A national postal operator is renewing the stacker axes of its letter-sorting machines. It needs an AC servo motor with a mounting flange and a drive gear, ready to bolt to the machine wall. The gear runs in splashed oil. The motor stands in paper dust, is hosed down, and sees 5 to 40 °C. The load must not drop when power fails.

The existing 240 V drives have a 24 V brake output and inputs for a resolver and thermistors. Their cables end in M23 plugs, six-pole for power and twelve-pole for signals, and arrive from the wall side at angles that differ by machine. The stores also want the bare motor to fit gearheads with the 55 mm servo flange. Units must come off their dowels without levering. The framework tender runs four years and is decided largely on price.

| Item | Target or limit |
|---|---|
| Quantity | 2,000 a year |
| Torque | 0.26 N m continuous at 8,000 rpm, 1.0 N m peak |
| Holding, power off | 1.0 N m |
| Gear load | 150 N radial at mid-tooth, 50 N axial toward the motor |
| Bearing life at that load, 8,000 rpm | at least 10,000 h |
| Gear | module 0.5, 20°, pitch circle 38 mm, 10 mm wide, starting 7 mm ahead of the wall's motor-side face |
| Wall, seen from the gear side (x right, y up) | 44 mm opening; three M5 on a 110 mm circle, one at the top; 3 mm dowels at y −57.5 and +47; a post fills the corner where x and y both exceed 34 |
| Gearhead flange | 55 mm square, pilot 40 h6 × 2.5, four 5.8 mm holes on 63 mm, shaft 9 j6 × 20 |
| Depth behind the wall | at most 195 mm |
| Room below the axis, plugs fitted | 85 mm |
| Mass | at most 2.2 kg |
| Protection | IP65, plugs fitted |
| Price | at most €450 |

---

**1. What the gear asks of the shaft**

Peak torque at the 19 mm pitch radius gives 1.0 / 0.019 = 53 N at the teeth, so the 150 N radial load governs. It acts 32 mm ahead of the motor's mounting face. The bearings sit 108 mm apart, the front one 46.5 mm behind the load. The front bearing carries 150 × (108.2 + 46.5) / 108.2 = 214 N and the rear one 64 N.

I choose a 6001 in front and a 608 behind. With 70 N of spring preload the 6001's equivalent load is 0.56 × 214 + 2 × 70 = 260 N. At a catalogue rating of 5.1 kN that is about 15,700 h at 8,000 rpm. A thin 6801 of the same bore, rated about 1.9 kN, would last only about 800 h.

The shaft is weakest where the keyway begins, 2 mm ahead of the face: 150 × 30 / 56 mm³ = 80 MPa, before the notch's effect. A notch factor of about 2 makes that 160 MPa; turned C45 bears about 250 MPa in reversed bending.

**2. One motor, two mountings**

A front shield cast with a large wall flange would save a joint, but it could not go on the gearheads. So the motor keeps the 55 mm face, and a separate adapter carries the wall pattern.

- The adapter is 6061 aluminium: a boss 87 mm across and 14 mm long, and a disc 129 mm across and 6 mm thick. In steel it would weigh about 1.05 kg instead of 0.36, and the unit would pass 2.2 kg.
- The boss gives the four M4 screws 9.5 mm of thread, which the disc alone cannot. The screw that also holds the earth strap gets 8.2 mm.
- The shaft ends level with the wall, so the pinion's hub carries the teeth beyond it. The longer lever is the price of the boss.
- The pinion's tips measure 39 mm and the adapter's bore 40, so the motor comes out with its pinion on.
- Three M3 jacking screws start the disc off its dowels. One corner of the disc is cut away for the post.

**3. A tube between two shields**

A single cast pot would need draft. At 1° over 114 mm the bore would taper 2.0 mm a side, all to be machined away before it could grip the stator. An extruded 6063 tube has no draft. Short A380 die castings close its ends. This also serves the price: the dies are spread over 8,000 motors, and only seats, joint faces and holes are machined.

The tube is 55 mm across its flats. Its corners are relieved so that the adapter's M4 screws fit beside it, and on a gearhead M5. An M5 head is 8.5 mm across and reaches in to 31.5 − 4.25 = 27.25 mm from the axis. The relief's floor is therefore at 26.9 mm, where 27.3 would do for M4, and leaves 26.9 − 25 = 1.9 mm of wall at the joints. Once the rear housing is on, an angled key reaches the screws.

The stator is ground to 48.09 mm and the tube shrunk on at 48.00. Warming both by 80 K costs 11 × 10⁻⁶ × 48 × 80 = 0.04 mm of that grip, before tolerances.

**4. The brake beside the fixed bearing**

A bought permanent-magnet brake holds 1 N m without power and frees on 24 V. Its air gap is 0.2 mm. At the rear of the motor, aluminium and steel would grow apart by about 114 × 11 × 10⁻⁶ × 80 = 0.10 mm, half the gap. So its body is screwed to the front shield, and its pilot clamps the front bearing's outer ring. The gap is set with a feeler while the brake is still open to view.

**5. Torque from a 30 mm stack**

- Sixty 0.5 mm sheets have twelve slots and hold six coils of 80 turns, two coils a phase.
- With 0.38 mWb a pole, 160 turns a phase give about 0.25 N m per ampere, and 5 A gives 1.26 N m. Magnets 80 K warmer lose 0.12% per K, which leaves 1.14 N m. Fifty sheets would leave only 0.95, short of the peak.
- With warm magnets the rating needs 0.26 / 0.228 = 1.14 A, taken as 1.2 A.
- At 8,000 rpm the winding generates about 124 V, which leaves a 240 V drive room.
- Wire of 0.4 mm carries 1.2 / 0.126 = 9.5 A/mm². That is high, so continuous torque depends on heat leaving through the tube and adapter. A thermistor in each phase guards the winding.

The shaft and the rotor core are one piece. Four magnets are glued into milled seats under a glass band 0.3 mm thick. Each 9 g magnet pulls outward with 0.009 × 0.0096 × 838² = 61 N, which loads the band to about 5 MPa. The running gap is 0.4 mm.

**6. Feedback and plugs at the rear**

The drives call for a resolver. A frameless one is keyed to the shaft, and three cam clamps let its stator be turned to electrical zero. The buyer has yet to confirm that the drives suit its 7 V, 10 kHz and one pole pair, and the plugs' pin order.

A straight M23 plug about 55 mm long would reach 32 + 55 = 87 mm below the axis, past the limit. Angled receptacles reach 75 mm and can be turned toward the cable. Their 26 mm plates, 28 mm apart, span 54 mm of the 55 mm width.

The brake's leads pass the stator in a flat sleeve, about a third of it in the tube and the rest in the stack. The leads to the receptacles are crimped straight to their pins; there is no inner plug to buy. An outer strap bonds the motor to the machine, provided the flange is bare of paint under its washer, which the shield's drawing must still call for.

**7. Oil, dust and jets**

The shaft seal's sprung lip faces the oil, and a second lip holds grease. It runs at π × 0.012 × 133 = 5 m/s and needs a hardened track, which the model's plain C45 shaft doesn't have yet. O-rings seal both tube joints and the receptacles' flanges and swivels, and a sponge gasket seals the cover. Metal on metal would let the gear's oil seep out beside the adapter, so each of its faces holds an O-ring, one against the motor and one round the wall's opening. The grooves are in the adapter, and the motor's face stays plain for the gearheads.

**8. Making**

- Extruded, then bored: body tube.
- Die cast, then machined: front shield and rear housing. The cover is only drilled.
- Turned: adapter, shaft, balance rings, pinion blank. The pinion's teeth are hobbed.
- Stamped: laminations and resolver clamps. The gasket is die cut.
- Laser cut and folded: slot liners and wedges. The pinion's end washer is laser cut.
- Bought: brake, resolver, bearings, seals, magnets, receptacles, wire and fasteners.

**9. Assembly and service**

1. Weld and grind the stack; insulate, wind, lace and impregnate it. Shrink the tube on.
2. Build and balance the rotor; press on the rear bearing and slide on the brake hub.
3. Put the front bearing and brake body in the shield, press in the rotor, and fit the circlip. Set the brake gap, lock the hub, fit the seal.
4. Guide the tube over the rotor and screw it down. Fit the adapter with its two O-rings, and the strap.
5. Fit the rear housing over its bearing, then the resolver, receptacles and cover.
6. Key the pinion on and clamp it with an end screw.

The resolver is reached by removing the cover, the receptacle pins by removing the elbows' caps. The brake and front bearing need the tube off, and the hub's retaining compound must be broken to set the gap again.

**10. Check against the brief**

| Target | Verdict |
|---|---|
| 0.26 N m continuous | To be tested for temperature, in air at 40 °C; 5 °C is well within the range of FKM seals and common bearing grease |
| 1.0 N m peak, 8,000 rpm | Peak to be tested: 1.26 N m at 5 A by calculation, less with warm magnets: 80 K at 0.12% per K leaves 1.14, which holds a reserve for the calculated flux. Speed met by calculation, 124 V |
| Hold 1.0 N m | Missed as drawn: the brake's rating has no reserve, so the load could slip. A stronger brake must be chosen that fits the tube's 47 mm bore and the drives' 24 V output, and its reserve, length and mass worked out |
| 150 N radial | Met, 160 MPa at the keyway with its notch, against about 250 MPa |
| 50 N axial | To be tested: tolerances can lower the 70 N preload to about 50 N, and a harder push moves the shaft by the bearing's play. A softer spring or shims must first keep the preload above 50 N |
| Bearing life | Met for fatigue at the nominal preload: 15,700 h front; rear 0.56 × 64 + 2 × 70 = 176 N on a rating of 3.3 kN, about 13,700 h. Above 80 N the rear one falls short of 10,000 h, and tolerances can bring that too, so the spring's upper limit must be set there. Grease life to be tested |
| Gear, wall and gearhead faces | Met in their sizes. The 5.8 mm holes are meant for M5, and the corner reliefs clear the heads of M5 cap screws by 0.3 mm |
| Depth | Met as drawn, 178.5 mm; the stronger brake must be checked against the 16.5 mm left |
| Below the axis | Met as drawn, 75 mm of 85; the new receptacles must stay within that |
| Mass | Met by estimate as drawn, 1.96 kg; to be worked out again, as the stronger brake and wider rear housing have only 0.24 kg to share |
| IP65 | Missed as drawn: the gasket's seat narrows to 1.4 mm beside one cover screw and to 1.25 mm beside the two open screw pockets, and no seal is drawn between the elbows and their caps. The wider rear housing must give the gasket more land. Receptacles with sealed caps must be chosen, since the one screw at a cap's side can't press a seal all round. The whole is then to be tested, adapter joints included |
| M23 plugs | Missed as drawn: with both elbows turned 26° the barrels are 28 × cos 26° = 25.2 mm apart, so wider plug nuts would touch, as common ones of about 26 mm do. The receptacles must stand farther apart, by a measured plug at the machines' steepest cable angle, and the rear housing must be widened to carry them, since their plates already fill its 55 mm |
| Price | Not costed, so a sum from suppliers' quotes is due before release; served by the castings, the extrusion, the bought units and the direct crimping |
| 2,000 a year | Served by the same tooling |

The model that follows lacks the stronger brake, the sealed caps, the wider rear housing with more land for its gasket, the reworked bearing preload, the shaft's hardened track and the flange's bare spot under the strap. Next:

1. Settle the brake, then the tube's length to suit: holds up release.
2. Choose receptacles with sealed caps, try two plugs side by side, and widen the rear housing to suit: holds up release.
3. Settle the bearing spring and the shaft's hardening: holds up release.
4. Have the buyer confirm the resolver's data and the pin order, and add up the price from suppliers' quotes: holds up release.

design.py (build123d, millimetres) builds the pieces and their assembly, and ends with product, the parts list, where each made piece names the folder of its shop programs. Its other words: bodies: what moves as one, the first standing still; joins: how the copies of a body hold; joints: a tree, each at 0 in the pose drawn; flexible: thin and springy; cables: drawn only; order: each copy with the way it comes from, and how far; show: about six seconds of the product at work; stands: false if it is held, hung or bolted down; mounted: what a wall, door or bench holds; part_of: the larger machine; in_place: wound, tied or threaded where it sits; yearly: how many are made in a year; spec: the ratings, loads, sizes and flows of such a product; drives: what moves each axis. Part 1 of 3:

FILE: design.py
"""Brushless AC servo motor, 55 mm frame, with holding brake, resolver, adapter and pinion.

Motor frame: Z runs along the shaft toward the pinion and is 0 at the mounting face, Y points away from the connectors, X to the far side.
"""

import functools
import math

from build123d import *


# ---- Frame
SIDE = 55
FLAT_W = 35.4  # each flat of the body tube
RELIEF_R = 26.9  # axis to the sloping floor of a corner relief, which clears the head of an M5 screw
EDGE_R = 0.5
FLANGE_T, FLANGE_CORNER = 8.5, 4
TUBE_L = 114
HOUSING_L, HOUSING_DROP = 28.5, 4.5  # the drop carries the connectors
GASKET_T, GASKET_GAP = 1.2, 0.8  # sponge, squeezed by a third
STOP_IN, STOP_L, STOP_W, STOP_HEADINGS = 1.4, 4.4, 6, (90, 0)  # pads under the cover screws limit the squeeze
RIB_AT, RIB_W, RIB_L, RIB_H = (19.5, -25), 2, 4.8, 2.8  # two ribs enter the chamber's lower corners, so the cover seats one way only
COVER_T, BULGE_D, BULGE_H, BULGE_WALL = 3, 45.5, 3.7, 2.5
STOCK, PAD_STOCK = 0.5, 0.8  # on cast faces that are machined
DRAFT_OUT, DRAFT_DEEP, DRAFT_IN, CAST_R = 0.9, 1.9, 3.5, 0.6
LEAD = 0.5  # lead-in of seats and spigots
BREAK = 0.3  # broken edges

# ---- Mounting face, the usual 55 mm servo flange: pilot 40 h6, hole circle 63, shaft 9 j6 x 20
PILOT_D, PILOT_L = 40, 2.5
MOUNT_PCD, MOUNT_HOLE = 63, 5.8
NOSE_D, NOSE_L = 9, 20

# ---- Joints of the body
TUBE_BORE = 47  # as extruded
REGISTER_D, REGISTER_L, SPIGOT_L, SPIGOT_PLAY = 50, 6, 5, 0.03
CORD, GROOVE_D, GROOVE_W, GROOVE_AT = 1.5, 47.6, 2, 1.2  # O-ring 47 x 1.5
TIE_ALONG, TIE_OUT = 15, 23.3
FRONT_TIES = [(TIE_ALONG, TIE_OUT), (-TIE_OUT, TIE_ALONG), (-TIE_ALONG, -TIE_OUT), (TIE_OUT, -TIE_ALONG)]
OPEN_TIES = [(-TIE_OUT, -TIE_ALONG), (TIE_OUT, -TIE_ALONG)]
SUNK_TIES = [(-TIE_ALONG, TIE_OUT), (TIE_ALONG, TIE_OUT)]
FRONT_POCKET_W, FRONT_POCKET_L = 6.2, 6
REAR_POCKET_W, REAR_POCKET_L, REAR_POCKET_OUT, SUNK_D = 8, 5, 0.4, 5.8
REAR_BOSS_OUT, REAR_BOSS_D = 0.8, 11.4  # round each open pocket
TIE_THREAD_L, TIE_DRILL_L = 8.5, 10.5
COVER_SCREWS = [(-24, 24), (24, -23)]
COVER_THREAD_L, COVER_DRILL_L = 7.2, 8.5
CLEAR = {2.5: 2.9, 3: 3.4}  # clearance holes
KEYS = {2: (1.2, 1), 3: (1.8, 1.4), 5: (3, 2.3)}  # DIN 6885: depths in shaft and hub, by the key's width
PITCH = {2.5: 0.45, 3: 0.5, 4: 0.7, 6: 1}

# ---- Stations along the shaft
Z_TUBE = -FLANGE_T
Z_HOUSING = Z_TUBE - TUBE_L
Z_GASKET = Z_HOUSING - HOUSING_L
Z_COVER = Z_GASKET - GASKET_GAP

# ---- Front bearing and seal
SEAL_D, SEAL_W, Z_SEAL = 22, 7, -1  # its sprung lip faces the pinion's oil
WEB_D = 20
FRONT_BEARING = (12, 28, 8)  # 6001
Z_FRONT_BEARING = -10.5
Z_FRONT_SHOULDER = Z_FRONT_BEARING - FRONT_BEARING[2]
SHAFT_CLIP_T, SHAFT_CLIP_SLOT, FRONT_CLIP_D = 1, 1.1, 11.5  # DIN 471
FRONT_HUB_D, Z_FRONT_HUB = 34.5, -20.8
SEAL_BOSS_D, PILOT_BORE, FRONT_CORE_L = 27, 34.5, 4.5
SPIGOT_BORE, REAR_CORE_Z = 43, -7.5

# ---- Brake, 1 N m, on the front shield: its pilot clamps the fixed bearing, and its air gap is set while it lies open
BRAKE_D, BRAKE_BORE, BRAKE_L, BRAKE_GAP = 35, 18, 17, 0.2
BRAKE_FLANGE_D, BRAKE_FLANGE_T, BRAKE_PCD, BRAKE_ANGLES = 45.5, 3, 40, (0, 90, 180, 270)
BRAKE_PILOT_BORE, BRAKE_PILOT_L = 24.5, 2.5  # it bears on the outer ring alone, and holds the flange 0.2 off the shield
BRAKE_LUG_W, BRAKE_THREAD_L, BRAKE_DRILL_L = 5.6, 6.2, 7.6
BRAKE_COIL = (11, 15.5, 11)  # radii and depth
ARMATURE_T, LEAF_T = 3, 0.3
BRAKE_SEAT, BRAKE_HUB_D, BRAKE_HUB_L, BRAKE_DISC_T = 15, 23, 12, 2.5
SET_SCREW_AT, SET_SCREW_L = 8, 4  # from the hub's face, opposite the key
RIVET_R, RIVET_D, RIVET_HEAD, RIVET_HEAD_T, RIVET_GRIP = 14.2, 2.5, 4, 1, 1.5  # three tie the leaf to the armature, three to the hub
Z_BRAKE = Z_FRONT_SHOULDER - BRAKE_PILOT_L
Z_ARMATURE = Z_BRAKE - BRAKE_L - BRAKE_GAP
Z_BRAKE_HUB = Z_ARMATURE - ARMATURE_T - LEAF_T

# ---- Stator: 12 slots, 4 poles, six coils of 80 turns in two planes
STATOR_D, STATOR_BORE, SHEET, SHEETS = 48, 25, 0.5, 60
STACK_L = SHEET * SHEETS
Z_STACK = -63  # front face
Z_STACK_END = Z_STACK - STACK_L
SLOTS, TOOTH_W, SLOT_MOUTH, SLOT_R = 12, 3.4, 1.5, 0.8
SLOT_NECK, SLOT_TOP, SLOT_FLOOR = 13.3, 13.9, 19.2  # from the axis
SEAM_R, SEAMS = 0.8, 4  # grooves for the welds down the stack
SHRINK_FIT = 0.09  # 0.02 of it is left at the worst sizes and 100 C
LINER_T, LINER_PROUD, WEDGE_LEG = 0.25, 2.5, 3  # cuffs and laps give 2.5 of creepage to the iron
COIL_SPAN, HEAD_OVERRUN, TAPE_T = 90, 8, 0.3
OUTER_HEAD = (19.6, 22.6, 2.8, 9.8)  # radii of an end winding, and its distances from the stack
INNER_HEAD = (14.4, 19.2, 10.2, 15)
OUTER_COILS, INNER_COILS = (180, 60, 300), (0, 240, 120)  # U, V, W
LACING_W, LACING_T, LACING_ANGLES = 1.5, 0.3, range(30, 360, 60)  # over every other tooth
PTC_D, PTC_L, PTC_TURN = 2.6, 6, 30  # one bead in each phase, this far from its inner coil's middle
DUCT_ANGLE, DUCT_R, DUCT_W, DUCT_H, DUCT_T, DUCT_PLAY = 240, 23.7, 4, 2, 0.3, 0.05  # the brake's leads pass the stator in it
Z_DUCT, Z_DUCT_END = -33, -105

# ---- Rotor: loaf-shaped magnets in four seats of a core that is one piece with the shaft
CORE_D, CORE_AF, SEAT_PLAY = 22, 16, 0.1
POLES, MAGNET_W, MAGNET_T, MAGNET_L, GLUE = 4, 14, 3.8, 29.8, 0.04
MAGNET_CROWN = 10  # a tighter radius than the rotor's: the gap widens toward each edge, and cogging is 0.007 N m
ROTOR_D = CORE_AF + 2 * MAGNET_T
BAND_T, BAND_LAP, RING_T, RING_SEAT, RING_FIT = 0.3, 2, 3, 15.5, 0.04
WAIST_D, TAIL_D = 12, 6
BEARING_FIT, SLIP_FIT = 0.006, 0.02  # k5 on the journals
NOSE_KEY, BRAKE_KEY, TAIL_KEY = (3, 18), (5, 10), (2, 8)  # width and length
CENTRE_THREAD_L, CENTRE_DRILL_L, TAIL_CENTRE_L = 8, 10, 2

# ---- Inside the rear housing; heights from its joint with the tube
REAR_BEARING = (8, 22, 7)  # 608
WAVE, WAVE_PRESS = (21.6, 17.8, 0.4, 1.3), 0.2  # outside, inside, sheet, working height; drawn this far into the bearing
LIP_Z, LIP_D, WALL_Z, FLOOR_Z, REAR_HUB_Z, REAR_HUB_D = -5, 17, 1, -3, -6.8, 26.6
WELL_D, CHAMBER_WALL, CHAMBER_FLOOR, LOWER_WALL, CORNER_BLOCK, BOSS_WALL = 42.6, 2.7, 4.2, 6.5, 6.7, 1.7
TIE_CORE_D, TIE_CORE_L = 4.8, 14  # cored from the front, round the tie screws
WINDOW_R, WINDOW_W, WINDOW_ARC, WINDOW_ANGLES, WINDOW_DRAFT = 19.9, 4.4, 20, (240, 300), 3.3
GROMMET_T = 0.3
RESOLVER_D, RESOLVER_BODY, RESOLVER_BORE, RESOLVER_L, RESOLVER_RIM, RESOLVER_GAP = 37, 33.5, 21, 16, 3, 0.3  # size 15
RESOLVER_Z, CLAMP_GAP = -7.5, 0.15  # the rim stands this far proud of the clamps' pads
OUTLET_ANGLE, OUTLET_ARC, OUTLET_AT, OUTLET_L = 321, 28, 6, 7  # the leads' block stays inside the rim, and turns past clamps and bosses
PILLAR_IN, PILLAR_OUT, PILLAR_W, CLAMP_R, CLAMP_ANGLES = 16.5, (29, 29, 30), 5.6, 21.5, (30, 150, 270)
PILLAR_Z = RESOLVER_Z - RESOLVER_RIM + CLAMP_GAP
CLAMP_D, CLAMP_FLAT, CLAMP_T, CLAMP_HOLE, CLAMP_EDGE = 8, 2.9, 2, 2.7, 1
CLAMP_THREAD_L, CLAMP_DRILL_L = 5.4, 6.8
CLAMP_PAD_R = CLAMP_R + 0.2  # centre of each pad's round end, which leaves its clamp room to turn
EARTH_AT, EARTH_BOSS_D, EARTH_HEADING = (-20, 0), 6.4, 293
Z_WALL = Z_HOUSING + SPIGOT_L
Z_REAR_BEARING = Z_HOUSING + LIP_Z + WAVE[3] + REAR_BEARING[2]  # it floats in a seat that is open to the front
Z_RESOLVER = Z_HOUSING + RESOLVER_Z
Z_NUT = Z_RESOLVER - RESOLVER_L
NUT_AF, NUT_HEX, NUT_H = 10, 5.2, 7  # ISO 7040
Z_TAIL = Z_NUT - NUT_H - PITCH[6]

# ---- Angled M23 x 1 receptacles; heights from the housing's underside
PORT_X, PORT_Z, PORT_D, SWIVEL = 14, -14, 15, 26
PLATE_W, PLATE_T, PLATE_HOLES, NECK_D = 26, 3.2, 19.8, 20
PORT_THREAD_L, PORT_DRILL_L, PORT_RIB_R = 4.9, 5.6, 2.6  # blind, the inner ones in two ribs
PORT_RING, PORT_GROOVE = 17, 1.2  # O-ring 17 x 1.5
ELBOW_D, ELBOW_TOP, ELBOW_SEAM, ELBOW_H, ELBOW_EDGE = 25.2, 6, 13, 43, 0.8
BARREL_H, BARREL_D, BARREL_BORE, BARREL_COLLAR = 24.7, 22.2, 17, 24.2
POWER_L, SIGNAL_L = 39.4, 34.7  # elbow's axis to the mouth
M23, MOUTH_D, MOUTH_L, M23_L = 23, 21.6, 5.5, 6.3
TAPER_AT, COLLAR_AT, NUT_RING_AT, NUT_RING = 7.8, 4.6, 2.2, 20  # back from the thread; an O-ring 20 x 1.5 keeps the plug's nut from shaking loose
STAKE_AT, STAKE_D, MARK_AT, MARK_D, MARK_TURN = 9.8, 1.6, 13, 3.6, 84
FLUTE_R, FLUTE_ANGLES = 3.2, (60, 135, 225, 300)  # with the cap off, a driver passes down them to the flange's screws
LUG_AT, LUG_D, LUG_TOP, LUG_END = 14.2, 6, 9, 19
SWIVEL_AT, SWIVEL_WIRE, SHELL_SEAT_D, SHELL_SEAT_L = 8, 1, 18.4, 4
NECK_SEAL_AT, NECK_GROOVE_D = 10.6, 17.6  # an O-ring seals the swivel and keeps its setting by friction
INSERT_BACK, INSERT_L, PIN_BACK, PIN_L = 20, 9, 22, 19.5  # from the mouth
EARTH_PIN, EARTH_LEAD, CLIP_W, CLIP_L, CLIP_T = 3, 1.5, 2, 5, 0.3  # M23 5 + PE: contact 3 mates first, and a clip bonds it to the shell
NOSE_W, NOSE_H, NOSE_ANGLE = 2, 1.2, 150  # the key in each mouth

# ---- Adapter
BOSS_D, BOSS_L, DISC_D, DISC_T, ROOT_R = 87, 14, 129, 6, 0.4
DISC_FLAT, DISC_FLAT_R = 32, 5
DISC_PCD, DISC_HOLE, DISC_ANGLES = 110, 5.5, (90, 210, 330)
DOWEL_D, DOWEL_R, DOWEL_SLOT_R, DOWEL_SLOT_L = 3, 57.5, 47, 6
JACK_R, JACK_ANGLES, JACK_PROUD = 60.5, (140, 220, 0), 0.5
MOUNT_THREAD_L, MOUNT_DRILL_L = 11.5, 14
FACE_RING, RING_STRETCH = 42, 0.6  # O-ring 42 x 1.5 toward the motor; the one toward the wall is the body's size
WASHER_D, WASHER_T = 8, 0.8
LOCKS = {2.5: (5.1, 0.6), 3: (5.6, 1), 4: (7, 1.2)}  # spring lock washers: outside, thickness

# ---- Pinion
MODULE, TEETH, FACE_W, PINION_L = 0.5, 76, 10, 37
PINION_HUB_D, PINION_SEAT_L, PINION_WELL_D = 18, 20.5, 14
END_WASHER_D, END_WASHER_T = 13, 2

# ---- Earth strap
STRAP_D, TAG_T = 2.4, 0.75
TAG_AT = (40, -65.7, -59.7)
TERMINAL_HEADING, TERMINAL_BEND, TERMINAL_REACH, TERMINAL_T = 315, 68, 4.8, 0.5  # it lies between two washers

UNDERSIDE = SIDE / 2 + HOUSING_DROP
Z_FOOT = BOSS_L + DISC_T - BREAK
TILT = math.atan((UNDERSIDE + ELBOW_H - DISC_D / 2) / (Z_FOOT - (Z_HOUSING + PORT_Z + ELBOW_D / 2 - ELBOW_EDGE)))
MOTOR = Pos(0, 0, DISC_D / 2 * math.cos(TILT) + Z_FOOT * math.sin(TILT)) * Rot(0, math.degrees(TILT), 0) * Plane.YZ.location

UP = (Align.CENTER, Align.CENTER, Align.MIN)
DOWN = (Align.CENTER, Align.CENTER, Align.MAX)


def polar(r, angle):
    return r * math.cos(math.radians(angle)), r * math.sin(math.radians(angle))


MOUNTS = [polar(MOUNT_PCD / 2, a) for a in (45, 135, 225, 315)]
REAR_TIES = OPEN_TIES + SUNK_TIES
BRAKE_SCREWS = [polar(BRAKE_PCD / 2, a) for a in BRAKE_ANGLES]
CLAMP_SCREWS = [polar(CLAMP_R, a) for a in CLAMP_ANGLES]
PORTS = [(-PORT_X, PORT_Z), (PORT_X, PORT_Z)]  # power, signal: X and height in the housing
PORT_SCREWS = [(x + i * PLATE_HOLES / 2, z + k * PLATE_HOLES / 2) for x, z in PORTS for i in (-1, 1) for k in (-1, 1)]
DISC_HOLES = [polar(DISC_PCD / 2, a) for a in DISC_ANGLES]
JACKS = [polar(JACK_R, a) for a in JACK_ANGLES]
SLOT_ANGLES = [(k + 0.5) * 360 / SLOTS for k in range(SLOTS)]
POWER_PINS = {n: polar(5, 60 * (EARTH_PIN - n)) for n in range(1, 7)}  # by their numbers
SIGNAL_PINS = [polar(5.6, 10 + 40 * k) for k in range(9)] + [polar(2, 30 + 120 * k) for k in range(3)]


def section(points, radius=0):
    """Half a section through (radius, height) points, to revolve about Z."""
    with BuildSketch(Plane.XZ) as half:
        Polygon(*points, align=None)
        if radius:
            fillet(half.vertices(), radius)
    return half.sketch


def lean(length, draft):
    return length * math.tan(math.radians(draft))


def ring(outside, bore, length):
    with BuildPart() as part:
        with BuildSketch():
            Circle(outside / 2)
            Circle(bore / 2, mode=Mode.SUBTRACT)
        extrude(amount=length)
    return part.part


def rims(part, *places):
    """The part's circles about Z that lie nearest to these (radius, height) places."""
    circles = [e for e in part.edges().filter_by(GeomType.CIRCLE) if math.hypot(e.arc_center.X, e.arc_center.Y) < 0.01]
    return [min(circles, key=lambda e: math.hypot(e.radius - r, e.arc_center.Z - z)) for r, z in places]


@functools.cache
def tapped(d, thread_l, drill_l):
    """A blind tapped hole, downward from z = 0."""
    core = (d - PITCH[d]) / 2
    with BuildPart() as hole:
        revolve(section([(0, 0), (d / 2, 0), (d / 2, -thread_l), (core, -thread_l), (core, -drill_l), (0, -drill_l - lean(core, 20))]), Axis.Z)
    return hole.part


# ================================================================ Body


def tube_outline():
    a, b, c = SIDE / 2, FLAT_W / 2, RELIEF_R * math.sqrt(2) - FLAT_W / 2
    corner = [(a, b), (c, b), (b, c), (b, a)]
    with BuildSketch() as outline:
        Polygon(*[Vector(p).rotate(Axis.Z, 90 * k) for k in range(4) for p in corner], align=None)
        fillet(outline.vertices(), EDGE_R)
    return outline.sketch


def register(depth=REGISTER_L):
    """The bore for a spigot, with a long lead-in for its O-ring."""
    return [(REGISTER_D / 2 + 0.35, 0), (REGISTER_D / 2, -1), (REGISTER_D / 2, -depth)]


def duct_way(r0, r1):
    """Room for the lead duct between two distances from the axis: about a third of it is a groove in the tube, the rest a notch in the stack."""
    with BuildSketch() as room:
        with Locations(Location(polar((r0 + r1) / 2, DUCT_ANGLE), DUCT_ANGLE)):
            RectangleRounded(r1 - r0, DUCT_W + 2 * DUCT_PLAY, DUCT_H / 2)
    return room.sketch


def tube_hollow():
    with BuildSketch() as hollow:
        Circle(TUBE_BORE / 2)
        add(duct_way(SLOT_FLOOR, DUCT_R + DUCT_H / 2 + DUCT_PLAY))
    return hollow.sketch


TUBE_FRONT = [*register(), (TUBE_BORE / 2 + LEAD, -REGISTER_L), (TUBE_BORE / 2, -REGISTER_L - LEAD)]
TUBE_REAR = [*register(), (STATOR_D / 2 + BREAK, -REGISTER_L), (STATOR_D / 2, -REGISTER_L - 1), (STATOR_D / 2, Z_HOUSING - Z_STACK), (TUBE_BORE / 2, Z_HOUSING - Z_STACK)]


def make_body_tube():
    with BuildPart() as tube:
        extrude(tube_outline(), amount=-TUBE_L)
        extrude(tube_hollow(), amount=-TUBE_L, mode=Mode.SUBTRACT)
        revolve(section([(0, 0), *TUBE_FRONT, *[(r, -TUBE_L - z) for r, z in reversed(TUBE_REAR)], (0, -TUBE_L)]), Axis.Z, mode=Mode.SUBTRACT)
        with Locations(*FRONT_TIES, *[Location((x, y, -TUBE_L), (180, 0, 0)) for x, y in REAR_TIES]):
            add(tapped(3, TIE_THREAD_L, TIE_DRILL_L), mode=Mode.SUBTRACT)
    return tube.part


SPIGOT_R = (REGISTER_D - SPIGOT_PLAY) / 2


def spigot_waste(root, way):
    """What the lathe takes off round a spigot with its O-ring groove, and off the joint face at its root."""
    far = SIDE
    shape = [(far, 0), (SPIGOT_R, 0), (SPIGOT_R, GROOVE_AT), (GROOVE_D / 2, GROOVE_AT), (GROOVE_D / 2, GROOVE_AT + GROOVE_W), (SPIGOT_R, GROOVE_AT + GROOVE_W),
             (SPIGOT_R, SPIGOT_L - LEAD), (SPIGOT_R - LEAD, SPIGOT_L), (SPIGOT_R - LEAD, SPIGOT_L + 1), (far, SPIGOT_L + 1)]
    return section([(r, root + way * h) for r, h in shape])


def side_pocket(x, y, width):
    """A round-ended pocket for a screw head, open to the nearest side."""
    heading = (0 if x > 0 else 180) if abs(x) > abs(y) else (90 if y > 0 else 270)
    with BuildSketch() as pocket:
        with Locations(Location((x, y), heading)):
            with Locations((width / 2, 0)):
                SlotCenterToCenter(width, width)
    return pocket.sketch


@functools.cache
def front_shield_casting():
    parting, web, back = Z_TUBE - STOCK, Z_SEAL - SEAL_W, Z_FRONT_HUB - STOCK
    with BuildPart() as casting:
        with BuildSketch(Plane.XY.offset(parting)) as flange:
            Rectangle(SIDE, SIDE)
            chamfer(flange.vertices(), FLANGE_CORNER)
            fillet(flange.vertices(), 1)
        extrude(amount=FLANGE_T + 2 * STOCK, taper=1.6)
        with BuildSketch(Plane.XY.offset(STOCK)):
            Circle(PILOT_D / 2 + STOCK + 0.1)
        extrude(amount=PILOT_L, taper=DRAFT_IN)
        with BuildSketch(Plane.XY.offset(parting)):
            Circle(REGISTER_D / 2 + STOCK + 0.2)
        extrude(amount=-(SPIGOT_L - STOCK), taper=DRAFT_IN)
        hub_root = FRONT_HUB_D / 2 + lean(REAR_CORE_Z - back, 1.5)
        deep = REAR_CORE_Z - back + 2
        revolve(section([(hub_root, REAR_CORE_Z), (SPIGOT_BORE / 2, REAR_CORE_Z), (SPIGOT_BORE / 2 + lean(deep, 4), REAR_CORE_Z - deep), (hub_root - lean(deep, 1.5), REAR_CORE_Z - deep)], 1), Axis.Z, mode=Mode.SUBTRACT)
        revolve(section([(0, parting), (hub_root - lean(REAR_CORE_Z - parting, 1.5), parting), (FRONT_HUB_D / 2, back), (0, back)]), Axis.Z)
        # the pilot is a ring round the seal's boss
        high = FRONT_CORE_L + PILOT_L + 3
        revolve(section([(SEAL_BOSS_D / 2 + 0.4, -FRONT_CORE_L), (PILOT_BORE / 2 - 0.4, -FRONT_CORE_L), (PILOT_BORE / 2 - 0.4 + lean(high, 4), high - FRONT_CORE_L), (SEAL_BOSS_D / 2 + 0.4 - lean(high, 5), high - FRONT_CORE_L)], 1), Axis.Z, mode=Mode.SUBTRACT)
        with Locations((0, 0, STOCK)):
            Cylinder(SEAL_BOSS_D / 2 + 1, PILOT_L, align=UP, mode=Mode.SUBTRACT)
        # cores for seal and bearing
        seal, seat = SEAL_D / 2 - 0.3, FRONT_BEARING[1] / 2 - 0.3
        revolve(section([(0, STOCK), (seal, STOCK), (seal - lean(STOCK - web, DRAFT_IN), web + STOCK), (WEB_D / 2 - 0.3, web + STOCK), (WEB_D / 2 - 0.5, parting), (WEB_D / 2 - 0.3, Z_FRONT_BEARING - STOCK),
                         (seat - lean(Z_FRONT_BEARING - back, 3), Z_FRONT_BEARING - STOCK), (seat, back), (0, back)]), Axis.Z, mode=Mode.SUBTRACT)
        fillet(rims(casting, (PILOT_D / 2 + STOCK, STOCK), (REGISTER_D / 2 + STOCK, parting), (seat, Z_FRONT_BEARING - STOCK)), CAST_R)
        inner, outer = FRONT_HUB_D / 2 - 2, (BRAKE_PCD + BRAKE_LUG_W) / 2
        with BuildSketch(Plane.XY.offset(back)):  # lugs for the brake's screws
            with Locations(*[Location(polar((inner + outer) / 2, a), a) for a in BRAKE_ANGLES]):
                SlotOverall(outer - inner, BRAKE_LUG_W)
        extrude(amount=REAR_CORE_Z + 1 - back, taper=-DRAFT_DEEP)
        for x, y in FRONT_TIES:
            extrude(Pos(0, 0, -FRONT_POCKET_L) * side_pocket(x, y, FRONT_POCKET_W - 0.4), amount=FRONT_POCKET_L + 1, taper=-4, mode=Mode.SUBTRACT)
        with BuildSketch(Plane.XY.offset(STOCK)):
            with Locations(*MOUNTS):
                Circle(MOUNT_HOLE / 2 - 0.2)
        extrude(amount=parting - STOCK, taper=3.2, mode=Mode.SUBTRACT)
    return casting.part


FRONT_SEAT = [(FRONT_BEARING[1] / 2 + LEAD, Z_FRONT_HUB), (FRONT_BEARING[1] / 2, Z_FRONT_HUB + LEAD), (FRONT_BEARING[1] / 2, Z_FRONT_BEARING), (WEB_D / 2 + 2, Z_FRONT_BEARING),
              (WEB_D / 2, Z_FRONT_BEARING + 1), (WEB_D / 2, Z_SEAL - SEAL_W)]
SEAL_SEAT = [(SEAL_D / 2 + BREAK, 0), (SEAL_D / 2, -1), (SEAL_D / 2, Z_SEAL - SEAL_W), (WEB_D / 2, Z_SEAL - SEAL_W)]
PILOT = [(PILOT_D / 2 - LEAD, PILOT_L), (PILOT_D / 2 - 0.005, PILOT_L - LEAD), (PILOT_D / 2 - 0.005, 0)]


def make_front_shield():
    with BuildPart() as shield:
        add(front_shield_casting())
        revolve(spigot_waste(Z_TUBE, -1), Axis.Z, mode=Mode.SUBTRACT)
        inside = (SEAL_BOSS_D + PILOT_BORE) / 4
        revolve(section([(0, 0), (inside, 0), (inside, PILOT_L), *PILOT, (SIDE, 0), (SIDE, PILOT_L + 1), (0, PILOT_L + 1)]), Axis.Z, mode=Mode.SUBTRACT)
        revolve(section([(0, Z_FRONT_HUB), *FRONT_SEAT, *reversed(SEAL_SEAT[:-1]), (0, 0)]), Axis.Z, mode=Mode.SUBTRACT)
        with Locations((0, 0, Z_FRONT_HUB)):
            Cylinder(SIDE, 1, align=DOWN, mode=Mode.SUBTRACT)
        with Locations(*[Location((x, y, Z_FRONT_HUB), (180, 0, 0)) for x, y in BRAKE_SCREWS]):
            add(tapped(2.5, BRAKE_THREAD_L, BRAKE_DRILL_L), mode=Mode.SUBTRACT)
        with Locations(*MOUNTS):
            Hole(MOUNT_HOLE / 2, FLANGE_T)
        with Locations(*FRONT_TIES):
            Hole(CLEAR[3] / 2, FLANGE_T)
    return shield.part


def back_outline(grow=0, drop=0):
    """Outline of rear housing, gasket and cover."""
    with BuildSketch() as outline:
        with Locations((0, -(HOUSING_DROP + drop) / 2)):
            RectangleRounded(SIDE + 2 * grow, SIDE + HOUSING_DROP + drop + 2 * grow, 1 + grow)
    return outline.sketch


def chamber_outline():
    """The mouth of the resolver chamber, between the screw bosses."""
    half, bottom = SIDE / 2 - CHAMBER_WALL, UNDERSIDE - CHAMBER_FLOOR
    with BuildSketch() as mouth:
        with Locations((0, (half - bottom) / 2)):
            Rectangle(2 * half, half + bottom)
        with Locations(*SUNK_TIES):
            Circle(SUNK_D / 2 + BOSS_WALL, mode=Mode.SUBTRACT)
        with Locations(*[(side * SIDE / 2, SIDE / 2) for side in (-1, 1)]):
            Rectangle(SIDE - 2 * TIE_ALONG, 2 * CORNER_BLOCK, mode=Mode.SUBTRACT)
        with Locations(*[(math.copysign(TIE_OUT + REAR_BOSS_OUT, x), y) for x, y in OPEN_TIES]):
            Circle(REAR_BOSS_D / 2, mode=Mode.SUBTRACT)
        with Locations(*[(side * SIDE / 2, -UNDERSIDE) for side in (-1, 1)]):
            Rectangle(2 * LOWER_WALL, 2 * (UNDERSIDE - TIE_ALONG), mode=Mode.SUBTRACT)
        fillet(mouth.vertices(), 1.5)
    return mouth.sketch


def window_outline(angle, width):
    with BuildSketch() as window:
        with BuildLine():
            middle = CenterArc((0, 0), WINDOW_R, angle - WINDOW_ARC / 2, WINDOW_ARC)
        SlotArc(middle, width)
    return window.sketch


@functools.cache
def rear_housing_casting():
    back, front = -HOUSING_L - STOCK, SPIGOT_L + STOCK
    with BuildPart() as casting:
        extrude(Pos(0, 0, STOCK) * back_outline(drop=PAD_STOCK), amount=back - STOCK, taper=DRAFT_OUT)
        with BuildSketch(Plane.XY.offset(STOCK)):
            Circle(REGISTER_D / 2 + STOCK + 0.2)
        extrude(amount=SPIGOT_L, taper=DRAFT_IN)
        fillet(rims(casting, (REGISTER_D / 2 + STOCK, STOCK)), CAST_R)
        with BuildPart(mode=Mode.PRIVATE) as chamber:
            extrude(Pos(0, 0, back) * chamber_outline(), amount=FLOOR_Z - back, taper=DRAFT_DEEP)
            fillet(chamber.faces().sort_by(Axis.Z)[-1].edges(), CAST_R)
            with BuildSketch(Plane.XY.offset(FLOOR_Z)):  # the well round the bearing's hub
                Circle(WELL_D / 2)
            extrude(amount=WALL_Z - FLOOR_Z, taper=5)
            with BuildSketch(Plane.XY.offset(REAR_HUB_Z)):
                Circle(REAR_HUB_D / 2)
            extrude(amount=WALL_Z - REAR_HUB_Z, taper=-DRAFT_IN, mode=Mode.SUBTRACT)
            fillet(chamber.faces().sort_by(Axis.Z)[-1].edges(), CAST_R)
        add(chamber.part, mode=Mode.SUBTRACT)
        with BuildSketch(Plane.XY.offset(back)):  # ribs that keep the connectors' inner holes blind
            with Locations(*[(side * (PORT_X - PLATE_HOLES / 2), CHAMBER_FLOOR - UNDERSIDE) for side in (-1, 1)]):
                Circle(PORT_RIB_R)
        extrude(amount=FLOOR_Z - back, taper=-DRAFT_DEEP)
        for angle, reach in zip(CLAMP_ANGLES, PILLAR_OUT):  # pillars that carry the resolver
            with BuildPart(mode=Mode.PRIVATE) as pillar:
                with BuildSketch(Plane.XY.offset(PILLAR_Z - STOCK)):
                    with Locations(Location(polar((PILLAR_IN + reach) / 2, angle), angle)):
                        RectangleRounded(reach - PILLAR_IN, PILLAR_W, 1.5)
                extrude(amount=WALL_Z + 1 - PILLAR_Z + STOCK, taper=-DRAFT_IN)
                with Locations((0, 0, FLOOR_Z + 1)):
                    add(ring(2 * SIDE, WELL_D + 1, SIDE), mode=Mode.SUBTRACT)
            add(pillar.part)
        with BuildSketch(Plane.XY.offset(FLOOR_Z)):
            with Locations(EARTH_AT):
                Circle(EARTH_BOSS_D / 2)
        extrude(amount=WALL_Z + 1 - FLOOR_Z, taper=-5)
        with BuildSketch(Plane.XY.offset(front)):
            with Locations(*REAR_TIES):
                Circle(TIE_CORE_D / 2 + lean(SPIGOT_L, 2.3))
        extrude(amount=-TIE_CORE_L - front, taper=2.3, mode=Mode.SUBTRACT)
        seat, lip = REAR_BEARING[1] / 2 - 0.3, LIP_D / 2 - 0.3
        revolve(section([(0, front), (seat, front), (seat - lean(SPIGOT_L - LIP_Z, 3.1), LIP_Z + STOCK), (lip, LIP_Z + STOCK), (lip - 0.3, REAR_HUB_Z), (0, REAR_HUB_Z)]), Axis.Z, mode=Mode.SUBTRACT)
        for angle in WINDOW_ANGLES:  # for the leads
            extrude(Pos(0, 0, front) * window_outline(angle, WINDOW_W), amount=FLOOR_Z - front, taper=-WINDOW_DRAFT, mode=Mode.SUBTRACT)
        for x, y in OPEN_TIES:
            with BuildPart(mode=Mode.PRIVATE) as pocket:
                extrude(Pos(0, 0, REAR_POCKET_L - HOUSING_L) * side_pocket(x + math.copysign(REAR_POCKET_OUT, x), y, REAR_POCKET_W - 0.6), amount=-REAR_POCKET_L - 1, taper=-4)
                fillet(pocket.faces().sort_by(Axis.Z)[-1].edges(), CAST_R)
            add(pocket.part, mode=Mode.SUBTRACT)
    return casting.part


REAR_SEAT = [(REAR_BEARING[1] / 2 + LEAD, SPIGOT_L), (REAR_BEARING[1] / 2 + 0.005, SPIGOT_L - LEAD), (REAR_BEARING[1] / 2 + 0.005, LIP_Z), (LIP_D / 2, LIP_Z), (LIP_D / 2, REAR_HUB_Z)]  # H7
RESOLVER_SEAT = [(RESOLVER_D / 2 + BREAK, PILLAR_Z), (RESOLVER_D / 2, PILLAR_Z + BREAK), (RESOLVER_D / 2, RESOLVER_Z)]


def make_rear_housing():
    with BuildPart() as housing:
        add(rear_housing_casting())
        revolve(spigot_waste(0, 1), Axis.Z, mode=Mode.SUBTRACT)
        with Locations((0, 0, SPIGOT_L)):
            Cylinder(SIDE, 1, align=UP, mode=Mode.SUBTRACT)
        with Locations((0, 0, -HOUSING_L)):
            Cylinder(SIDE, 1, align=DOWN, mode=Mode.SUBTRACT)
        with Locations((0, -UNDERSIDE, 0)):  # the connectors' pad
            Box(2 * SIDE, 2, 2 * SIDE, align=(Align.CENTER, Align.MAX, Align.CENTER), mode=Mode.SUBTRACT)
        revolve(section([(0, SPIGOT_L), *REAR_SEAT, (0, REAR_HUB_Z)]), Axis.Z, mode=Mode.SUBTRACT)
        revolve(section([(0, PILLAR_Z - 1), (RESOLVER_SEAT[0][0], PILLAR_Z - 1), *RESOLVER_SEAT, (0, RESOLVER_Z)]), Axis.Z, mode=Mode.SUBTRACT)
        with BuildSketch(Plane.XY.offset(PILLAR_Z)):  # milled pads under the resolver's clamps
            with PolarLocations((PILLAR_IN + CLAMP_PAD_R) / 2, len(CLAMP_ANGLES), CLAMP_ANGLES[0]):
                SlotCenterToCenter(CLAMP_PAD_R - PILLAR_IN, CLAMP_D)
        extrude(amount=-1, mode=Mode.SUBTRACT)
        with Locations((*EARTH_AT, SPIGOT_L)):
            Hole(3 / 2, SPIGOT_L - FLOOR_Z)
        with Locations(*REAR_TIES):
            Cylinder(CLEAR[3] / 2, HOUSING_L, align=DOWN, mode=Mode.SUBTRACT)
        with Locations(*[(x, y, REAR_POCKET_L - HOUSING_L) for x, y in SUNK_TIES]):
            Cylinder(SUNK_D / 2, REAR_POCKET_L, align=DOWN, mode=Mode.SUBTRACT)
        with Locations(*[Location((x, y, PILLAR_Z), (180, 0, 0)) for x, y in CLAMP_SCREWS]):
            add(tapped(2.5, CLAMP_THREAD_L, CLAMP_DRILL_L), mode=Mode.SUBTRACT)
        with Locations(*[Location((x, y, -HOUSING_L), (180, 0, 0)) for x, y in COVER_SCREWS]):
            add(tapped(3, COVER_THREAD_L, COVER_DRILL_L), mode=Mode.SUBTRACT)
        with Locations(*[Location((x, -UNDERSIDE, z), (90, 0, 0)) for x, z in PORT_SCREWS]):
            add(tapped(2.5, PORT_THREAD_L, PORT_DRILL_L), mode=Mode.SUBTRACT)
        with Locations(*[Location((x, -UNDERSIDE, z), (90, 0, 0)) for x, z in PORTS]):
            Cylinder(PORT_D / 2, CHAMBER_FLOOR + PORT_RIB_R, align=DOWN, mode=Mode.SUBTRACT)
    return housing.part


STOPS = [Location(at, heading) * Pos(-STOP_IN, 0) for at, heading in zip(COVER_SCREWS, STOP_HEADINGS)]


def gasket_outline():
    """Notched for the cover's stops, so that it seals inboard of the screws."""
    with BuildSketch() as outline:
        add(back_outline())
        with Locations(*[stop * Pos(-0.2, 0) for stop in STOPS]):
            RectangleRounded(2 * STOP_L, STOP_W + 1.2, 0.8, align=(Align.MIN, Align.CENTER), mode=Mode.SUBTRACT)
    return outline.sketch


def make_cover_gasket():
    with BuildPart() as gasket:
        with BuildSketch():
            add(gasket_outline())
            add(chamber_outline(), mode=Mode.SUBTRACT)
        extrude(amount=GASKET_T)
    return gasket.part


@functools.cache
def rear_cover_casting():
    with BuildPart() as casting:
        extrude(back_outline(0.1), amount=-COVER_T, taper=3)
        with BuildSketch(Plane.XY.offset(GASKET_GAP)):
            with Locations(*STOPS):
                RectangleRounded(STOP_L, STOP_W, 1, align=(Align.MIN, Align.CENTER))
        extrude(amount=-GASKET_GAP, taper=-5)
        with BuildSketch():
            with Locations(*[(side * RIB_AT[0], RIB_AT[1]) for side in (-1, 1)]):
                SlotOverall(RIB_L, RIB_W, rotation=90)
        extrude(amount=RIB_H, taper=5)
        with BuildSketch(Plane.XY.offset(-COVER_T)):
            Circle(BULGE_D / 2 + 0.1)
        extrude(amount=-BULGE_H, taper=3)
        fillet(rims(casting, (BULGE_D / 2, -COVER_T - BULGE_H), (BULGE_D / 2, -COVER_T)), CAST_R)
        with BuildSketch():
            Circle(BULGE_D / 2 - BULGE_WALL)
        extrude(amount=BULGE_WALL - COVER_T - BULGE_H, taper=5, mode=Mode.SUBTRACT)
        fillet(rims(casting, (BULGE_D / 2 - BULGE_WALL, BULGE_WALL - COVER_T - BULGE_H)), 1)
    return casting.part


def make_rear_cover():
    with BuildPart() as cover:
        add(rear_cover_casting())
        with Locations(*COVER_SCREWS):
            Hole(CLEAR[3] / 2, COVER_T)
    return cover.part


ADAPTER_BORE = [(PILOT_D / 2 + LEAD, 0), (PILOT_D / 2 + 0.01, LEAD), (PILOT_D / 2 + 0.01, BOSS_L + DISC_T)]
ADAPTER_BOSS = [(BOSS_D / 2 - BREAK, 0), (BOSS_D / 2, BREAK), (BOSS_D / 2, BOSS_L), (DISC_D / 2 - BREAK, BOSS_L), (DISC_D / 2, BOSS_L + BREAK)]
ADAPTER_RIM = [(DISC_D / 2, BOSS_L + DISC_T - BREAK), (DISC_D / 2 - BREAK, BOSS_L + DISC_T)]


def make_adapter():
    with BuildPart() as adapter:
        revolve(section([*ADAPTER_BOSS, *ADAPTER_RIM, *reversed(ADAPTER_BORE)]), Axis.Z)
        fillet(rims(adapter, (BOSS_D / 2, BOSS_L)), ROOT_R)
        for bore, z in ((FACE_RING, 0), (TUBE_BORE, BOSS_L + DISC_T - PORT_GROOVE)):  # the O-rings stay in their grooves by their stretch
            with Locations((0, 0, z)):
                add(ring(bore + RING_STRETCH + 2 * GROOVE_W, bore + RING_STRETCH, PORT_GROOVE), mode=Mode.SUBTRACT)
        with BuildSketch(Plane.XY.offset(BOSS_L)):
            with Locations((DISC_FLAT, DISC_FLAT)):
                RectangleRounded(DISC_D / 2, DISC_D / 2, DISC_FLAT_R, align=Align.MIN)
            with Locations(*DISC_HOLES):
                Circle(DISC_HOLE / 2)
            with Locations(*JACKS):
                Circle(3 / 2)
            with Locations((0, -DOWEL_R)):
                Circle(DOWEL_D / 2)
            with Locations((0, DOWEL_SLOT_R)):
                SlotOverall(DOWEL_SLOT_L, DOWEL_D, rotation=90)
        extrude(amount=DISC_T, mode=Mode.SUBTRACT)
        with Locations(*[Location((x, y, BOSS_L), (180, 0, 0)) for x, y in DISC_HOLES]):
            CounterSinkHole(DISC_HOLE / 2, DISC_HOLE / 2 + BREAK, DISC_T, 90)
        with Locations(*[Location((x, y, 0), (180, 0, 0)) for x, y in MOUNTS]):
            add(tapped(4, MOUNT_THREAD_L, MOUNT_DRILL_L), mode=Mode.SUBTRACT)
    return adapter.part


# ================================================================ Stator


def slot_half(x, inset=0):
    """Half a slot's width at x from the axis; the teeth have parallel sides."""
    half = math.pi / SLOTS
    return x * math.tan(half) - (TOOTH_W / 2 + inset) / math.cos(half)


SLOT_SIDE = [(STATOR_BORE / 2 - 1, SLOT_MOUTH / 2, 0), (SLOT_NECK, SLOT_MOUTH / 2, 0), (SLOT_TOP, slot_half(SLOT_TOP), 0), (SLOT_FLOOR, slot_half(SLOT_FLOOR), SLOT_R)]


def slot_fill(inset, top):
    """What lies in a slot, inset from its floor and sides."""
    with BuildSketch() as fill:
        Polygon(*[(x, side * slot_half(x, inset)) for x, side in ((top, -1), (SLOT_FLOOR - inset, -1), (SLOT_FLOOR - inset, 1), (top, 1))], align=None)
        fillet(fill.vertices().group_by(Axis.X)[-1], SLOT_R - inset)
    return fill.sketch


def stack_notch():
    return duct_way(DUCT_R - DUCT_H / 2 - DUCT_PLAY, STATOR_D / 2 + DUCT_H)


def make_stator_lamination():
    with BuildPart() as lamination:
        with BuildSketch():
            Circle((STATOR_D + SHRINK_FIT) / 2)
            Circle(STATOR_BORE / 2, mode=Mode.SUBTRACT)
            with PolarLocations(0, SLOTS, SLOT_ANGLES[0]):
                add(slot_fill(0, SLOT_TOP), mode=Mode.SUBTRACT)
                Polygon(*[(x, -y) for x, y, _ in SLOT_SIDE[:3]], *[(x, y) for x, y, _ in reversed(SLOT_SIDE[:3])], align=None, mode=Mode.SUBTRACT)
            with PolarLocations(STATOR_D / 2, SEAMS):
                Circle(SEAM_R, mode=Mode.SUBTRACT)
            add(stack_notch(), mode=Mode.SUBTRACT)
        extrude(amount=SHEET)
    return lamination.part


def liner_outline():
    with BuildSketch() as outline:
        add(slot_fill(0, SLOT_TOP))
        add(slot_fill(LINER_T, SLOT_NECK), mode=Mode.SUBTRACT)
    return outline.sketch


def make_slot_liner():
    with BuildPart() as liner:
        extrude(liner_outline(), amount=STACK_L / 2 + LINER_PROUD, both=True)
    return liner.part


def mouth_fill(inset, end):
    """What lies in the liner's open side, inset from the liner and from the tooth tips."""
    with BuildSketch() as fill:
        Polygon(*[(x, side * slot_half(x, LINER_T + inset)) for x, side in ((SLOT_TOP + inset, -1), (end, -1), (end, 1), (SLOT_TOP + inset, 1))], align=None)
        fillet(fill.vertices().group_by(Axis.X)[0], 2 * LINER_T - inset)
    return fill.sketch


def wedge_outline():
    with BuildSketch() as outline:
        add(mouth_fill(0, SLOT_TOP + WEDGE_LEG))
        add(mouth_fill(LINER_T, SLOT_FLOOR), mode=Mode.SUBTRACT)
    return outline.sketch


def make_slot_wedge():
    """A U of film that shuts the slot's mouth; its legs lap the liner from inside."""
    with BuildPart() as wedge:
        extrude(wedge_outline(), amount=STACK_L / 2 + LINER_PROUD, both=True)
    return wedge.part


def coil_side():
    with BuildSketch() as side:
        add(slot_fill(LINER_T + 0.01, SLOT_TOP + WEDGE_LEG + 0.01))
        add(mouth_fill(LINER_T + 0.01, SLOT_TOP + WEDGE_LEG + 0.5))
    return side.sketch


def coil_end(head, side, start, grow=0):
    """Two slot sides from the height start, and the end winding that joins them; the stack's face is at z = 0."""
    r0, r1, near, far = head
    overrun = HEAD_OVERRUN + math.degrees(grow / r0)
    with BuildPart() as end:
        with BuildSketch(Plane.XY.offset(start)):
            with PolarLocations(0, 2, -COIL_SPAN / 2, COIL_SPAN, endpoint=True):
                add(side)
        extrude(amount=far - 1 + grow - start)
        with BuildSketch(Plane.XZ.rotated((0, 0, -COIL_SPAN / 2 - overrun))):
            with Locations(((r0 + r1) / 2, (near + far) / 2)):
                RectangleRounded(r1 - r0 + 2 * grow, far - near + 2 * grow, 0.45 * min(r1 - r0, far - near) + grow)
        revolve(axis=Axis.Z, revolution_arc=COIL_SPAN + 2 * overrun)
        if r0 > SLOT_FLOOR:  # bent out over the yoke
            for way in (-1, 1):
                with BuildSketch(Plane.YZ.rotated((0, 0, way * COIL_SPAN / 2)).offset(SLOT_TOP + WEDGE_LEG + 0.2 - grow)):
                    with Locations((0, (near + far) / 2)):
                        RectangleRounded(4.4 + 2 * grow, far - near - 0.4 + 2 * grow, 1.5 + grow)
                extrude(amount=(r0 + r1) / 2 - SLOT_TOP - WEDGE_LEG + grow)
    return end.part


def coil(head):
    """A whole coil, about the middle of the stack."""
    with BuildPart() as winding:
        add(Pos(0, 0, STACK_L / 2) * coil_end(head, coil_side(), -STACK_L / 2))
        mirror(about=Plane.XY)
    return winding.part


def make_outer_coil():
    return coil(OUTER_HEAD)


PTC_R, PTC_SUNK = (INNER_HEAD[0] + INNER_HEAD[1]) / 2, INNER_HEAD[3] - PTC_D / 2
PTC_PLACE = Rot(0, 0, PTC_TURN) * Pos(PTC_R, 0, -STACK_L / 2 - PTC_SUNK) * Rot(90, 0, 0)


def make_inner_coil():
    with BuildPart() as winding:
        add(coil(INNER_HEAD))
        with BuildSketch(Plane(PTC_PLACE)):  # the wires part round the thermistor
            with Locations((0, -PTC_D / 2)):
                SlotCenterToCenter(PTC_D, PTC_D + GLUE, rotation=90)
        extrude(amount=(PTC_L + GLUE) / 2, both=True, mode=Mode.SUBTRACT)
    return winding.part


def make_head_tape():
    """Wraps an outer coil's end from cuff to cuff: it parts it from the two phases that cross it, and from stack and tube."""
    with BuildPart() as tape:
        add(coil_end(OUTER_HEAD, slot_fill(LINER_T - TAPE_T, SLOT_TOP + LINER_T - TAPE_T), LINER_PROUD, TAPE_T))
        add(coil_end(OUTER_HEAD, coil_side(), 0), mode=Mode.SUBTRACT)
    return tape.part


def lacing(top):
    """One stitch round both planes of end windings and the leads that lie on them."""
    (_, outer, _, _), (inner, waist, near, _) = OUTER_HEAD, INNER_HEAD

    def loop(grow):
        with BuildSketch(Plane.XZ) as stitch:
            with BuildLine():
                FilletPolyline((waist - grow, LINER_PROUD - grow), (outer + TAPE_T + grow, LINER_PROUD - grow), (outer + TAPE_T + grow, top + grow), (inner - grow, top + grow), (inner - grow, near - grow), radius=1.6 + grow, close=True)
            make_face()
        return stitch.sketch

    with BuildPart() as cord:
        extrude(loop(LACING_T), amount=LACING_W / 2, both=True)
        extrude(loop(0), amount=LACING_W / 2, both=True, mode=Mode.SUBTRACT)
    return cord.part


def make_front_lacing():
    return lacing(INNER_HEAD[3])


def make_rear_lacing():
    return lacing(INNER_HEAD[3] + 1)


def make_thermistor():
    with BuildPart() as bead:
        Cylinder(PTC_D / 2, PTC_L)
        fillet(bead.edges().filter_by(GeomType.CIRCLE), 0.4)
    return bead.part


def make_lead_duct():
    with BuildPart() as duct:
        with BuildSketch():
            SlotOverall(DUCT_W, DUCT_H, rotation=90)
            SlotOverall(DUCT_W - 2 * DUCT_T, DUCT_H - 2 * DUCT_T, rotation=90, mode=Mode.SUBTRACT)
        extrude(amount=Z_DUCT - Z_DUCT_END)
    return duct.part


# ================================================================ Rotor

JOURNAL_R, REAR_JOURNAL_R = (FRONT_BEARING[0] + BEARING_FIT) / 2, (REAR_BEARING[0] + BEARING_FIT) / 2
SEAT_R, BRAKE_R = (RING_SEAT + RING_FIT) / 2, (BRAKE_SEAT - SLIP_FIT) / 2
Z_FRONT_RING, Z_REAR_RING = Z_STACK + RING_T + 0.5, Z_STACK_END - RING_T - 0.5
Z_TAIL_STEP = Z_REAR_BEARING - REAR_BEARING[2] + BREAK  # short of the ring's face, so that the nut clamps the ring
Z_NOSE_KEY, Z_BRAKE_KEY, Z_TAIL_KEY = NOSE_L - NOSE_KEY[1] / 2, Z_BRAKE_HUB - BRAKE_HUB_L / 2, Z_RESOLVER - TAIL_KEY[1] / 2

SHAFT_FRONT = [(NOSE_D / 2 - LEAD, NOSE_L), (NOSE_D / 2, NOSE_L - LEAD), (NOSE_D / 2, 0), (JOURNAL_R - LEAD, 0), (JOURNAL_R, -1.5), (JOURNAL_R, Z_FRONT_SHOULDER),
               (BRAKE_R - BREAK, Z_FRONT_SHOULDER), (BRAKE_R, Z_FRONT_SHOULDER - LEAD), (BRAKE_R, Z_FRONT_RING + 1), (SEAT_R, Z_FRONT_RING), (SEAT_R, Z_STACK), (CORE_D / 2, Z_STACK)]
SHAFT_REAR = [(TAIL_D / 2 - 0.7, Z_TAIL), (TAIL_D / 2, Z_TAIL + 0.7), (TAIL_D / 2, Z_TAIL_STEP), (REAR_JOURNAL_R - BREAK, Z_TAIL_STEP), (REAR_JOURNAL_R, Z_TAIL_STEP + LEAD), (REAR_JOURNAL_R, Z_REAR_BEARING),
              (WAIST_D / 2, Z_REAR_BEARING), (WAIST_D / 2, Z_REAR_RING - 1), (SEAT_R - BREAK, Z_REAR_RING - 1), (SEAT_R, Z_REAR_RING), (SEAT_R, Z_STACK_END), (CORE_D / 2, Z_STACK_END)]
# The keys lie in line with a north pole, which clocks the resolver to the magnets; the first keyway is open to the end
KEYWAYS = [(NOSE_D, Z_NOSE_KEY + NOSE_KEY[0] / 2, NOSE_KEY[0], sum(NOSE_KEY)), (BRAKE_SEAT, Z_BRAKE_KEY, *BRAKE_KEY), (TAIL_D, Z_TAIL_KEY, *TAIL_KEY)]


def key_floor(d, z, width):
    return Plane((0, d / 2 - KEYS[width][0], z), x_dir=(0, 0, 1), z_dir=(0, 1, 0))


def hub_keyway(d, width, length):
    """The keyway in a hub's bore, toward +X."""
    with BuildPart() as keyway:
        Box(d / 2 + KEYS[width][1], width + SLIP_FIT, length, align=(Align.MIN, Align.CENTER, Align.MIN))
    return keyway.part


def make_shaft():
    with BuildPart() as shaft:
        revolve(section([(0, NOSE_L), *SHAFT_FRONT, *reversed(SHAFT_REAR), (lean(TAIL_CENTRE_L, 30), Z_TAIL), (0, Z_TAIL + TAIL_CENTRE_L)]), Axis.Z)
        with Locations((0, 0, Z_FRONT_BEARING)):
            add(ring(CORE_D, FRONT_CLIP_D, SHAFT_CLIP_SLOT), mode=Mode.SUBTRACT)
        with BuildSketch(Plane.XY.offset(Z_STACK_END)):  # the magnets' seats
            with PolarLocations(CORE_AF / 2, POLES):
                Rectangle(MAGNET_T, MAGNET_W + SEAT_PLAY, align=(Align.MIN, Align.CENTER))
        extrude(amount=STACK_L, mode=Mode.SUBTRACT)
        for d, z, width, length in KEYWAYS:
            with BuildSketch(key_floor(d, z, width)):
                SlotOverall(length, width)
            extrude(amount=width, mode=Mode.SUBTRACT)
        with Locations((0, 0, NOSE_L)):
            add(tapped(3, CENTRE_THREAD_L, CENTRE_DRILL_L), mode=Mode.SUBTRACT)
    return shaft.part


RING_R = RING_SEAT / 2
RING_BORE = [(RING_R + BREAK, RING_T), (RING_R, RING_T - BREAK), (RING_R, 0)]


def make_balance_ring():
    with BuildPart() as plate:
        revolve(section([*RING_BORE, (ROTOR_D / 2, 0), (ROTOR_D / 2, RING_T - BREAK), (ROTOR_D / 2 - BREAK, RING_T)]), Axis.Z)
    return plate.part


def magnet_outline(grow=0):
    with BuildSketch() as loaf:
        with Locations((ROTOR_D / 2 - MAGNET_CROWN, 0)):
            Circle(MAGNET_CROWN + grow)
        with Locations((CORE_AF / 2 + GLUE - grow, 0)):
            Rectangle(2 * MAGNET_T, MAGNET_W + 2 * grow, align=(Align.MIN, Align.CENTER), mode=Mode.INTERSECT)
    return loaf.sketch


def make_magnet():
    with BuildPart() as magnet:
        extrude(magnet_outline(), amount=MAGNET_L / 2, both=True)
    return magnet.part


def make_magnet_band():
    """Laps both balance rings; its resin fills the hollows between the crowns."""
    with BuildPart() as band:
        add(Pos(0, 0, -BAND_LAP) * ring(ROTOR_D + 2 * BAND_T, ROTOR_D + 2 * GLUE, STACK_L + 2 * BAND_LAP))
        with BuildSketch():
            Circle(ROTOR_D / 2 + BAND_T)
            Circle(CORE_D / 2 + GLUE, mode=Mode.SUBTRACT)
            with PolarLocations(0, POLES):
                add(magnet_outline(GLUE / 2), mode=Mode.SUBTRACT)
        extrude(amount=STACK_L)
    return band.part


def tooth_outline():
    """Involute teeth, 20 degrees, with a gap's middle half a pitch from +X."""
    pitch_r = MODULE * TEETH / 2
    base, root, tip = pitch_r * math.cos(math.radians(20)), pitch_r - 1.25 * MODULE, pitch_r + MODULE

    def half(r):
        roll = math.acos(base / r)
        return 90 / TEETH + math.degrees(math.tan(math.radians(20)) - math.radians(20) - math.tan(roll) + roll)

    with BuildSketch() as teeth:
        with BuildLine():
            for k in range(TEETH):
                a = 360 * k / TEETH
                rising, falling = ([polar(r, a + side * half(r)) for r in (root, pitch_r, tip)] for side in (-1, 1))
                ThreePointArc(*rising)
                Line(rising[-1], falling[-1])
                ThreePointArc(*falling)
                Line(falling[0], polar(root, a + 360 / TEETH - half(root)))
        make_face()
    return teeth.sketch


PINION_D = MODULE * (TEETH + 2)
PINION_R = (NOSE_D + SLIP_FIT) / 2
PINION_HUB = [(PINION_HUB_D / 2 - LEAD, 0), (PINION_HUB_D / 2, LEAD), (PINION_HUB_D / 2, PINION_L - FACE_W), (PINION_D / 2, PINION_L - FACE_W)]
PINION_WELL = [(PINION_WELL_D / 2 + LEAD, PINION_L), (PINION_WELL_D / 2, PINION_L - LEAD), (PINION_WELL_D / 2, PINION_SEAT_L), (PINION_R, PINION_SEAT_L)]
PINION_BORE = [(PINION_R + BREAK, 0), (PINION_R, BREAK), (PINION_R, PINION_SEAT_L)]


def make_pinion():
    with BuildPart() as pinion:
        extrude(Pos(0, 0, PINION_L - FACE_W) * tooth_outline(), amount=FACE_W)
        revolve(section([(0, 0), *PINION_HUB[:-1], (0, PINION_L - FACE_W)]), Axis.Z)
        revolve(section([(0, PINION_L), *PINION_WELL, *reversed(PINION_BORE[:-1]), (0, 0)]), Axis.Z, mode=Mode.SUBTRACT)
        add(hub_keyway(NOSE_D, NOSE_KEY[0], PINION_SEAT_L), mode=Mode.SUBTRACT)
    return pinion.part


def make_end_washer():
    return ring(END_WASHER_D, CLEAR[3], END_WASHER_T)


def make_resolver_clamp():
    with BuildPart() as clamp:
        with BuildSketch() as cam:
            Circle(CLAMP_D / 2)
            with Locations((CLAMP_FLAT, 0)):
                Rectangle(CLAMP_D, CLAMP_D, align=(Align.MIN, Align.CENTER), mode=Mode.SUBTRACT)
            fillet(cam.vertices().group_by(Axis.X)[-1], CLAMP_EDGE)
            Circle(CLAMP_HOLE / 2, mode=Mode.SUBTRACT)
        extrude(amount=CLAMP_T)
    return clamp.part


# ================================================================ Bought units


def make_brake_body():
    inner, outer, deep = BRAKE_COIL
    pilot, relief = (FRONT_BEARING[1] - SLIP_FIT) / 2, 1 - BRAKE_PILOT_L
    with BuildPart() as body:
        revolve(section([(BRAKE_BORE / 2, relief), (BRAKE_PILOT_BORE / 2, relief), (BRAKE_PILOT_BORE / 2, -BRAKE_PILOT_L), (pilot - BREAK, -BRAKE_PILOT_L), (pilot, BREAK - BRAKE_PILOT_L), (pilot, 0),
                         (BRAKE_FLANGE_D / 2, 0), (BRAKE_FLANGE_D / 2, BRAKE_FLANGE_T), (BRAKE_D / 2, BRAKE_FLANGE_T), (BRAKE_D / 2, BRAKE_L), (outer, BRAKE_L), (outer, BRAKE_L - deep), (inner, BRAKE_L - deep),
                         (inner, BRAKE_L), (BRAKE_BORE / 2, BRAKE_L)]), Axis.Z)
        with Locations(*[(x, -y) for x, y in BRAKE_SCREWS]):
            Cylinder(CLEAR[2.5] / 2, BRAKE_FLANGE_T, align=UP, mode=Mode.SUBTRACT)
    return body.part


def make_brake_coil():
    return ring(2 * BRAKE_COIL[1], 2 * BRAKE_COIL[0], BRAKE_COIL[2] - 0.5)


def make_brake_hub():
    bore = BRAKE_SEAT / 2
    with BuildPart() as hub:
        revolve(section([(bore, 0), (BRAKE_D / 2, 0), (BRAKE_D / 2, BRAKE_DISC_T), (BRAKE_HUB_D / 2, BRAKE_DISC_T), (BRAKE_HUB_D / 2, BRAKE_HUB_L), (bore + BREAK, BRAKE_HUB_L), (bore, BRAKE_HUB_L - BREAK)]), Axis.Z)
        add(hub_keyway(BRAKE_SEAT, BRAKE_KEY[0], BRAKE_HUB_L), mode=Mode.SUBTRACT)
        with Locations(Location((0, 0, SET_SCREW_AT), (0, -90, 0))):
            Cylinder(3 / 2, BRAKE_HUB_D, align=UP, mode=Mode.SUBTRACT)
        with Locations((0, 0, BRAKE_DISC_T)):
            with PolarLocations(RIVET_R, 3):  # room for the armature's rivets
                Hole(RIVET_HEAD / 2 + 0.5, BRAKE_DISC_T)
            with PolarLocations(RIVET_R, 3, 60):
                CounterBoreHole(RIVET_D / 2, RIVET_HEAD / 2 + 0.2, BRAKE_DISC_T - RIVET_GRIP, BRAKE_DISC_T)
    return hub.part
